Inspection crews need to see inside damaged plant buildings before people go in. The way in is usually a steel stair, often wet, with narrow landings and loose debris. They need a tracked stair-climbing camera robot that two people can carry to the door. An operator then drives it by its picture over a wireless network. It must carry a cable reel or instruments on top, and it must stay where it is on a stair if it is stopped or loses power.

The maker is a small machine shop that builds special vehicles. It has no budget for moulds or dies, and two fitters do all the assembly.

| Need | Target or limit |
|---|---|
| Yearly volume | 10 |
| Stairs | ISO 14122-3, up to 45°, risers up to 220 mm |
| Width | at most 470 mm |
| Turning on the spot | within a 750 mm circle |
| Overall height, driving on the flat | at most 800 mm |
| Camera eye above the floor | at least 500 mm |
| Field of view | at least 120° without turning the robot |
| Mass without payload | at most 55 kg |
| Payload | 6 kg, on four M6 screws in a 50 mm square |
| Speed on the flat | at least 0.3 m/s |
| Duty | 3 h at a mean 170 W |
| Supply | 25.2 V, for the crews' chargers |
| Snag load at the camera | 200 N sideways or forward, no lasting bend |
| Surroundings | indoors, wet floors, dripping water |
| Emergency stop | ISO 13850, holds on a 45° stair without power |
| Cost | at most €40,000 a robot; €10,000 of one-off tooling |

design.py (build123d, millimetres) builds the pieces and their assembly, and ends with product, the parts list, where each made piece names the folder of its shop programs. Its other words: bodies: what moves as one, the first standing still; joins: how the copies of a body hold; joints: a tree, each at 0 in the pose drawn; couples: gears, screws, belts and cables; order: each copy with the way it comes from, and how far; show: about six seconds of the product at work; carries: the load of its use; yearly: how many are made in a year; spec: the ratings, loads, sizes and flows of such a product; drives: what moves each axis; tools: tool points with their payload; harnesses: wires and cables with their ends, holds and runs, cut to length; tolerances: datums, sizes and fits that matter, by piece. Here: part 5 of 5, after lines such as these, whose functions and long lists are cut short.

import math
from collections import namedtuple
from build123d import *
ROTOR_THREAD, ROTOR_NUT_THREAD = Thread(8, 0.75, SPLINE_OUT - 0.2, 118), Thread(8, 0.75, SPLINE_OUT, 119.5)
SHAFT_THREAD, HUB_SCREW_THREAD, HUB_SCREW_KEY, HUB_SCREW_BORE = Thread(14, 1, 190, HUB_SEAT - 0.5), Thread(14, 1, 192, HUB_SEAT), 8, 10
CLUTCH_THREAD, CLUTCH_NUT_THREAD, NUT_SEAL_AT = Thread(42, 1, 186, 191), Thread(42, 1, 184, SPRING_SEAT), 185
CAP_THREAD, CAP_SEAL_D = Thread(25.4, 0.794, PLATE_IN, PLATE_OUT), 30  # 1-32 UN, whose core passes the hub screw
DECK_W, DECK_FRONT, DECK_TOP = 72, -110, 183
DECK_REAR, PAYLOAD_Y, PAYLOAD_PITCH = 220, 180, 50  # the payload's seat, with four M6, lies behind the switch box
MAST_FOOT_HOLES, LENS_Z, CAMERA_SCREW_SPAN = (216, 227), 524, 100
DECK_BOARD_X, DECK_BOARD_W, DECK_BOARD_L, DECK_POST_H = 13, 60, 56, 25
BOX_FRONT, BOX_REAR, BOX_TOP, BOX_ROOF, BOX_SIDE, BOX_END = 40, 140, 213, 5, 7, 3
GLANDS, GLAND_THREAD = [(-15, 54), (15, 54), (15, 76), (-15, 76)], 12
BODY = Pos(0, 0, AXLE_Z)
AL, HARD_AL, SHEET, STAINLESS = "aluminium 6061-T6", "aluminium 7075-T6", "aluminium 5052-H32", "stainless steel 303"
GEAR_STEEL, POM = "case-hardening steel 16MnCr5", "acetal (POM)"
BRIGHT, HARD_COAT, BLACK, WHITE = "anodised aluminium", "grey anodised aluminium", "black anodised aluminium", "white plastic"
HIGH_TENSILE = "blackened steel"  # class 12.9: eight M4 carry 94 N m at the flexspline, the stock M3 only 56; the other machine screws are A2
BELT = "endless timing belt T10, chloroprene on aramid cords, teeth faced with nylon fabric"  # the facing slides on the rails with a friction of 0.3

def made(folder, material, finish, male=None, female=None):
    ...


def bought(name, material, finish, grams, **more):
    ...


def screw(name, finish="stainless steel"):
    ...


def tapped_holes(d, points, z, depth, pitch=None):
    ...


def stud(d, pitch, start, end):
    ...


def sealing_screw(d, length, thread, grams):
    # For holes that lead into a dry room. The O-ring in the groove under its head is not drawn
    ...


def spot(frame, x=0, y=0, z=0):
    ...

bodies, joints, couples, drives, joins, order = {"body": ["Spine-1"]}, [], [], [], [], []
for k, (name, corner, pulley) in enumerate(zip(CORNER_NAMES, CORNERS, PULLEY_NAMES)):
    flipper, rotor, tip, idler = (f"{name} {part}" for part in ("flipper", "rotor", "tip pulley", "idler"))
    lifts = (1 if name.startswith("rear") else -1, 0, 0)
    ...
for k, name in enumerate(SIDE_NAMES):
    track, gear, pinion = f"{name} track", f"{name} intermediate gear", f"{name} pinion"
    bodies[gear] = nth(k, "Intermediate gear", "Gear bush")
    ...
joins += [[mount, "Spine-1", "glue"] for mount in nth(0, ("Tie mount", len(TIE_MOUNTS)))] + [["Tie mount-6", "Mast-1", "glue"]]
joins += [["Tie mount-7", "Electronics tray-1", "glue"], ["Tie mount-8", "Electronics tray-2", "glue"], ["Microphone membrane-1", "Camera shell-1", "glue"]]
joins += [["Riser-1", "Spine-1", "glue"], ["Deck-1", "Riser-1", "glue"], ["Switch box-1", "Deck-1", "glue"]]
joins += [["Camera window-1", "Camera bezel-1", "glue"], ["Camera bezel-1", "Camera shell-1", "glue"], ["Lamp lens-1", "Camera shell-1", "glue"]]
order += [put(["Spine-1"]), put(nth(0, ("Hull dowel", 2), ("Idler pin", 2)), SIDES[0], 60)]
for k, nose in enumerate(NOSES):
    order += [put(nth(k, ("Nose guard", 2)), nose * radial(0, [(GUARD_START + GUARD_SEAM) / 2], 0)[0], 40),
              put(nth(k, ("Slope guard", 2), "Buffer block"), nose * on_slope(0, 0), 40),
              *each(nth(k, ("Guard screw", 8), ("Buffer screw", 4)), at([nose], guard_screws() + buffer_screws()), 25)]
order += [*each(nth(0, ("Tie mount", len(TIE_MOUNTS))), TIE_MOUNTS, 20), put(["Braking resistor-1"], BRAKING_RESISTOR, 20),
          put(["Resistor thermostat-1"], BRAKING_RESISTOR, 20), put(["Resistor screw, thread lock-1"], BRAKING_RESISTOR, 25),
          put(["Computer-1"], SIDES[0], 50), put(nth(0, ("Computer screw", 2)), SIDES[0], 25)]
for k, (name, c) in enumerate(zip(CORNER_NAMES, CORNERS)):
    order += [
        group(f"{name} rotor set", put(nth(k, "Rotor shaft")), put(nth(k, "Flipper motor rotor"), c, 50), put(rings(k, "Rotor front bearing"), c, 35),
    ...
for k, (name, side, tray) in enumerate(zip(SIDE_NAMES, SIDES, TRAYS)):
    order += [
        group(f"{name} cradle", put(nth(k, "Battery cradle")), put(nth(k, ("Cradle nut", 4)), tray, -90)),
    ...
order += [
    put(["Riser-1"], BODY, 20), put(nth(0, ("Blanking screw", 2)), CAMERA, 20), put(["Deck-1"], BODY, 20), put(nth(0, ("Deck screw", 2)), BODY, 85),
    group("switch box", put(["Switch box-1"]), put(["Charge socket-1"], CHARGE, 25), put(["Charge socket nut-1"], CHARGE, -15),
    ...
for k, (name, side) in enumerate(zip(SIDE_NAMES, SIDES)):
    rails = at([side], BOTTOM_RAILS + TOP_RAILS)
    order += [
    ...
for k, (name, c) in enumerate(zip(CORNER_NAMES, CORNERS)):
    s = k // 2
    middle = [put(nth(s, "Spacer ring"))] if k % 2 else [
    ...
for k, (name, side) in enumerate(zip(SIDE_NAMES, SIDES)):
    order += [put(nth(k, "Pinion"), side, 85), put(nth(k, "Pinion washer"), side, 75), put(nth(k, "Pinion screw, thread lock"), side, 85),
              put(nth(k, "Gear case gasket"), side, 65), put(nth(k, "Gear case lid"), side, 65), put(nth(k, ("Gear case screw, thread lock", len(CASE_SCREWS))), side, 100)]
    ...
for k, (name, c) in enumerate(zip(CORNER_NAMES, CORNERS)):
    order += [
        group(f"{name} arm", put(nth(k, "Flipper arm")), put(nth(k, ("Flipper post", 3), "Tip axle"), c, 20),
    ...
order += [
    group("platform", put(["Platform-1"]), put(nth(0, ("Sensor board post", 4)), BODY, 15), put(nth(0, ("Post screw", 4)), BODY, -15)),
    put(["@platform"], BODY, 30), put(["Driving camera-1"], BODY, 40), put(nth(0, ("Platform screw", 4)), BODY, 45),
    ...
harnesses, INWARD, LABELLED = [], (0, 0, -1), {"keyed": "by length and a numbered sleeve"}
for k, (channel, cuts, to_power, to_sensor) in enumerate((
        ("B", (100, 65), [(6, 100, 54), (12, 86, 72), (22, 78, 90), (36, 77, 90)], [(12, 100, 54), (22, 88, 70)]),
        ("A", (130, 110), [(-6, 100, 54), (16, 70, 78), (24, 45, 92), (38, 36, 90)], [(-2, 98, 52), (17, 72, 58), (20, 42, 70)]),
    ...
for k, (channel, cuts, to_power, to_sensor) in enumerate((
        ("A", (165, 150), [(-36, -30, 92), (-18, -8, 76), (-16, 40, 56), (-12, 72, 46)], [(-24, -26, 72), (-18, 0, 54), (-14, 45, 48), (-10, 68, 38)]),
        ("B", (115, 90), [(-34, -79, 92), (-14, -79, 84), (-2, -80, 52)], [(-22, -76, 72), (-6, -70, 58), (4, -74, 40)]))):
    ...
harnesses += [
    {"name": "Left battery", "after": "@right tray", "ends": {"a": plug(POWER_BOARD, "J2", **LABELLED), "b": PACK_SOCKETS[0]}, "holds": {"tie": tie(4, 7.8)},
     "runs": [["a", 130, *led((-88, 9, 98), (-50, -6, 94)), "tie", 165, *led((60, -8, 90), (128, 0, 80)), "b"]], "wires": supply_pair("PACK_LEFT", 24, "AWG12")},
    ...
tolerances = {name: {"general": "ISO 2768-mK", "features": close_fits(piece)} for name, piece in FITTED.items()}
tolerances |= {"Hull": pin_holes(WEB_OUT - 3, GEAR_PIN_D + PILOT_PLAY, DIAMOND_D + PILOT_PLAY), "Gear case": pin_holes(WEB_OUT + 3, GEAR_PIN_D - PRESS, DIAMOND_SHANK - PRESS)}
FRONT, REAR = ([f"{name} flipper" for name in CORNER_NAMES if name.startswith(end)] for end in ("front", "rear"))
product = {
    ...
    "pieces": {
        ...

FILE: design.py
        "Rotor nut, thread lock": made("rotor_nut", STAINLESS, "stainless steel", female=ROTOR_NUT_THREAD),
        "Sensor tube bush": bought("oiled plain bush 4 x 7 x 4, ISO 2795; bore sized to 4.05 to 4.07 after pressing", "sintered bronze", "bronze", 0.7),
        "Clamp ring": made("clamp_ring", "stainless steel 304", "stainless steel"),
        "Flexspline screw, thread lock": screw("ISO4762 M4x12", HIGH_TENSILE),
        "Flipper shaft": made("flipper_shaft", STAINLESS, "stainless steel", female=SHAFT_THREAD),
        "Shaft bearing inner ring": {"bought": "BEARING 6805"},
        "Shaft bearing outer ring": {"bought": "BEARING 6805"},
        "Shaft circlip": bought("shaft circlip DIN 471 25 x 1.2", "spring steel", "blackened steel", 1.9, flexible=True),
        "Shaft seal": bought("rotary shaft seal 25 x 40 x 7, type AS, nbr", "rubber", "black rubber", 11.8),
        "Bearing nose": made("bearing_nose", HARD_AL, BRIGHT),
        "Nose O-ring": bought("O-ring 67 x 1.5, NBR", "rubber", "black rubber", 0.5),
        "Circular spline screw": sealing_screw(3, 35, 18, 2.3),
        "Reducer screw": sealing_screw(3, 45, 18, 2.8),
        "Inner pulley": made("inner_pulley", AL, HARD_COAT),
        "Outer pulley": made("outer_pulley", AL, HARD_COAT),
        "Ring gear": made("ring_gear", GEAR_STEEL, "nickel"),
        "Spacer ring": made("spacer_ring", AL, BRIGHT),
        "Pulley screw, thread lock": screw("ISO4762 M3x45"),
        "Inner rim": made("inner_rim", AL, BRIGHT),
        "Outer rim": made("outer_rim", AL, BRIGHT),
        "Outer rim screw, thread lock": screw("ISO10642 M3x10"),
        "Pulley bearing inner ring": bought("thin section bearing 80 x 100 x 10, radial, sealed, 15 kN", "bearing steel", "ground steel", 63),
        "Pulley bearing outer ring": bought("thin section bearing 80 x 100 x 10, radial, sealed, 15 kN", "bearing steel", "ground steel", 89),
        "Pulley circlip": bought("shaft circlip DIN 471 80 x 2.5", "spring steel", "blackened steel", 28, flexible=True),
        "Drive sleeve": made("drive_sleeve", AL, BRIGHT),
        "Sleeve screw, thread lock": screw("ISO10642 M4x10"),
        "Flipper arm": made("flipper_arm", AL, BRIGHT),
        "Arm bearing inner ring": bought("thin section bearing 70 x 90 x 10, radial, sealed, 13 kN", "bearing steel", "ground steel", 56),
        "Arm bearing outer ring": bought("thin section bearing 70 x 90 x 10, radial, sealed, 13 kN", "bearing steel", "ground steel", 80),
        "Flipper post": made("flipper_post", AL, BRIGHT),
        "Arm screw, thread lock": screw("ISO10642 M5x20"),
        "Belt guide": made("belt_guide", "HDPE", "black plastic"),
        "Root pulley": made("root_pulley", AL, HARD_COAT),
        "Root pulley screw, thread lock": screw("ISO4762 M4x12"),
        "Tip pulley": made("tip_pulley", POM, WHITE),
        "Pulley rim": made("pulley_rim", POM, WHITE),
        "Rim screw": screw("ISO10642 M3x12"),
        "Pulley flange": made("pulley_flange", AL, BRIGHT),
        "Pulley flange screw": screw("ISO10642 M3x12"),
        "Tip axle": made("tip_axle", HARD_AL, BRIGHT),
        "Tip bearing inner ring": {"bought": "BEARING 6803"},
        "Tip bearing outer ring": {"bought": "BEARING 6803"},
        "Tip collar": made("tip_collar", STAINLESS, "stainless steel"),
        "Tip inner screw, thread lock": screw("ISO10642 M5x20"),
        "Tip outer screw, thread lock": screw("ISO10642 M5x12"),
        "Tip lock screw, thread lock": screw("ISO7380 M5x16"),
        "Flipper belt": bought(f"{BELT}, 860 x 25, 20 cleats", "rubber", "black rubber", 143),
        "Flipper hub": made("flipper_hub", STAINLESS, "stainless steel"),

        "Flipper plate": made("flipper_plate", HARD_AL, BRIGHT, female=CAP_THREAD),
        "Plate screw, thread lock": screw("ISO10642 M5x12"),
        "Clutch cup": made("clutch_cup", HARD_AL, BRIGHT, female=CLUTCH_THREAD),
        "Clutch cup O-ring": bought("O-ring 72 x 1.5, NBR", "rubber", "black rubber", 0.5),
        "Clutch nut, thread lock": made("clutch_nut", STAINLESS, "stainless steel", male=CLUTCH_NUT_THREAD),
        "Clutch nut O-ring": bought("O-ring 24 x 1.5, NBR", "rubber", "black rubber", 0.2),
        "Clutch spring": bought("disc spring DIN 2093 C, 56 x 28.5 x 1.5, 2620 N, zinc flake coated", "spring steel", "zinc steel", 21.5),
        "Pressure ring": made("pressure_ring", "stainless steel 304", "stainless steel"),
        "Clutch lining": bought("friction washer for torque limiters 47 x 63 x 1, friction 0.35", "resin-bonded friction lining", "black linings", 3),
        "Clutch screw, thread lock": screw("ISO10642 M4x12"),
        "Hub screw, thread lock": made("hub_screw", STAINLESS, "stainless steel", male=HUB_SCREW_THREAD),
        "Hub cap, thread lock": made("hub_cap", STAINLESS, "stainless steel", male=CAP_THREAD),
        "Hub cap O-ring": bought("O-ring 30 x 1.5, NBR", "rubber", "black rubber", 0.2),
        "Hub screw O-ring": {"bought": "ORING 7x2"},
        "Sensor tube": made("sensor_tube", "stainless steel 316", "stainless steel"),
        "Sensor magnet": bought("neodymium rod magnet 3 x 6, magnetised across its diameter", "neodymium magnet", "nickel", 0.3),
        "Electronics tray": made("electronics_tray", SHEET, "aluminium"),
        "Tray screw, thread lock": screw("ISO4762 M4x12"),
        "Board standoff": {"bought": "STANDOFF M3x8"},
        "Motor driver board": made("motor_driver_board", "FR4", "green"),
        "Power board": made("power_board", "FR4", "green"),
        "Board screw": screw("ISO7380 M3x6"),
        "Battery cradle": made("battery_cradle", SHEET, "aluminium"),
        "Cradle nut": {"bought": "CLINCH M3"},
        "Cradle screw": screw("ISO7380 M3x6"),
        "Battery": bought("lithium-ion battery pack 7S3P, 25.2 V 12 Ah, 302 Wh, with protection board and thermistor", "lithium-ion cells", "blue plastic", 1700),
        "Battery top pad": made("top_pad", "foam", "black foam"),
        "Battery end pad": made("end_pad", "foam", "black foam"),
        "Battery pull loop": bought("self-adhesive pull tab of 18 mm webbing with a sewn loop", "fabric", "black fabric", 2),
        "Braking resistor": bought("thick-film power resistor TO-247, 4.7 ohms, insulated back, for 2 kJ in 10 s", "ceramic and epoxy", "black plastic", 5),
        "Resistor thermostat": bought("bimetal thermostat TO-220, opens at 120 C, gold contacts, 48 V 0.5 A", "copper and PPS", "black plastic", 2),
        "Resistor screw, thread lock": screw("ISO4762 M3x14"),
        "Computer": bought("fanless embedded computer, 9 to 36 V, 8 W, with two CAN ports, USB and two Ethernet ports with PoE", "aluminium", "black anodised aluminium", 190),
        "Computer screw": screw("ISO4762 M4x12"),
        "Tie mount": bought("self-adhesive cable tie mount 12.5 x 12.5", "PA6", "white plastic", 0.3),
        "Riser": made("riser", AL, HARD_COAT),
        "Blanking screw": screw("ISO7380 M4x8", "blackened steel"),
        "Deck": made("deck", AL, BLACK),
        "Deck screw": screw("ISO4762 M5x65"),
        "Switch box": made("switch_box", AL, BLACK),
        "Switch box screw": screw("ISO4762 M3x35"),
        "Network cable gland": bought("cable gland M12 x 1.5 for 4 to 7 mm", "PA6", "light grey plastic", 4, threads=stud(GLAND_THREAD, 1.5, 0, -BOX_ROOF)),
        "Signal cable gland": bought("cable gland M12 x 1.5 for 3 to 5 mm", "PA6", "black plastic", 4, threads=stud(GLAND_THREAD, 1.5, 0, -BOX_ROOF)),
        "Vent": bought("screw-in membrane vent M12 x 1.5", "PA6", "black plastic", 2, threads=stud(GLAND_THREAD, 1.5, 0, -BOX_ROOF)),
        "Emergency stop button": bought("one-piece emergency stop switch M16, sealed, latching, 1 NC 3 A", "PA6", "red plastic", 20, threads=stud(16, 1, 0, -10)),
        "Stop button nut": bought("knurled fixing ring M16 x 1", "PA6", "black plastic", 0.6, threads=tapped_holes(16, [(0, 0)], 0, 4, 1)),
        "Charge socket": bought("sealed circular panel socket for a 12 mm hole, 2 pins, 5 A, IP67", "zinc", "nickel", 8, threads=stud(12, 1, 0, -9)),
        "Charge socket nut": bought("panel nut M12 x 1", "brass", "nickel", 1.2, threads=tapped_holes(12, [(0, 0)], 0, 2.5, 1)),
        "Main switch": bought("sealed miniature toggle switch, 30 V DC 4 A", "brass and PA6", "nickel", 6, threads=stud(6, 0.75, 4, -BOX_ROOF)),
        "Main switch nut": bought("panel nut M6 x 0.75", "brass", "nickel", 0.5, threads=tapped_holes(6, [(0, 0)], 0, 2, 0.75)),
        "Platform": made("platform", SHEET, BRIGHT),
        "Platform screw": screw("ISO7380 M3x8"),
        "Sensor board post": bought("hexagon standoff M3 x 25, 5.5 across flats, brass", "brass", "brass", 4, threads=tapped_holes(3, [(0, 0)], 0, DECK_POST_H)),
        "Sensor board": made("sensor_board", "FR4", "green"),
        "Post screw": screw("ISO7380 M3x6"),
        "Driving camera": bought("sealed USB bullet camera 24 mm on its foot, 5 V 1 W", "aluminium", "#2a2a5a paint", 45),
        "Mast foot": made("mast_foot", AL, BRIGHT),
        "Mast foot screw": screw("ISO4762 M5x80"),
        "Mast": made("mast", "aluminium 6063-T6", BRIGHT),
        "Mast core screw, thread lock": screw("ISO10642 M5x20"),
        "Mast screw, thread lock": screw("ISO4762 M4x20"),
        "Camera base": made("camera_base", AL, "white paint"),
        "Camera gasket": made("camera_gasket", "foam", "white foam"),
        "Microphone membrane": bought("acoustic vent membrane 12 mm on a self-adhesive PET ring, IP67", "PET", "black plastic", 0.05),
        "Camera screw": screw("ISO4762 M4x30"),
        "Camera module": bought("network camera module, 3 megapixels, 140 degree lens, microphone and status lamp, sealed M12 and M8 sockets in its closed back, 5 V 3.6 W", "aluminium and glass", "black paint", 140),
        "Camera module screw": screw("ISO7380 M3x8"),
        "Camera shell": made("camera_shell", "PA12", "white paint"),
        "Camera shell screw": {"bought": "TAPPING 2.9x13"},
        "Camera bezel": made("camera_bezel", "ASA", WHITE),
        "Camera window": bought("smoked dome window 64 mm with flange", "PC", "#14141e plastic", 11),
        "Lamp lens": bought("light pipe 8 x 10, green", "PC", "#8cf060 plastic", 0.6),
        "Radio": bought("outdoor wireless LAN bridge, IP65, with built-in aerials and M12 socket, PoE, 4 W", "ASA", "white plastic", 95),
    },
    "bodies": bodies,
    "joins": joins,
    "joints": joints,
    "couples": couples,
    "drives": drives,
    "harnesses": harnesses,
    "order": order,
    "tolerances": tolerances,
    "tools": [{"on": "Deck-1", "at": spot(BODY, 0, PAYLOAD_Y, DECK_TOP), "payload_kg": 6}],  # cable reel and instruments
    "carries": [{"on": ["Deck-1"], "newtons": 60}],
    "show": [
        {"move": dict.fromkeys(FRONT, 45), "seconds": 1.5},
        {"move": {"left track": 360, "right track": 360}, "seconds": 1, "steady": True},
        {"move": dict.fromkeys(FRONT, 105) | dict.fromkeys(REAR, 60), "seconds": 2},
        {"move": {"left track": 720, "right track": 0}, "seconds": 1, "steady": True},
        {"move": dict.fromkeys(FRONT + REAR, 0), "seconds": 3.5}],
    "spec": {"grams": 45000, "size": [420, None, None], "volts": 25.2, "watts": 170, "run_hours": 3, "use": "vehicle, indoor, wet",
             "loads": [{"on": "Mast-1", "newtons": 200, "way": pull, "at": spot(BODY, z=LENS_Z)} for pull in ([1, 0, 0], [0, -1, 0])]},
}
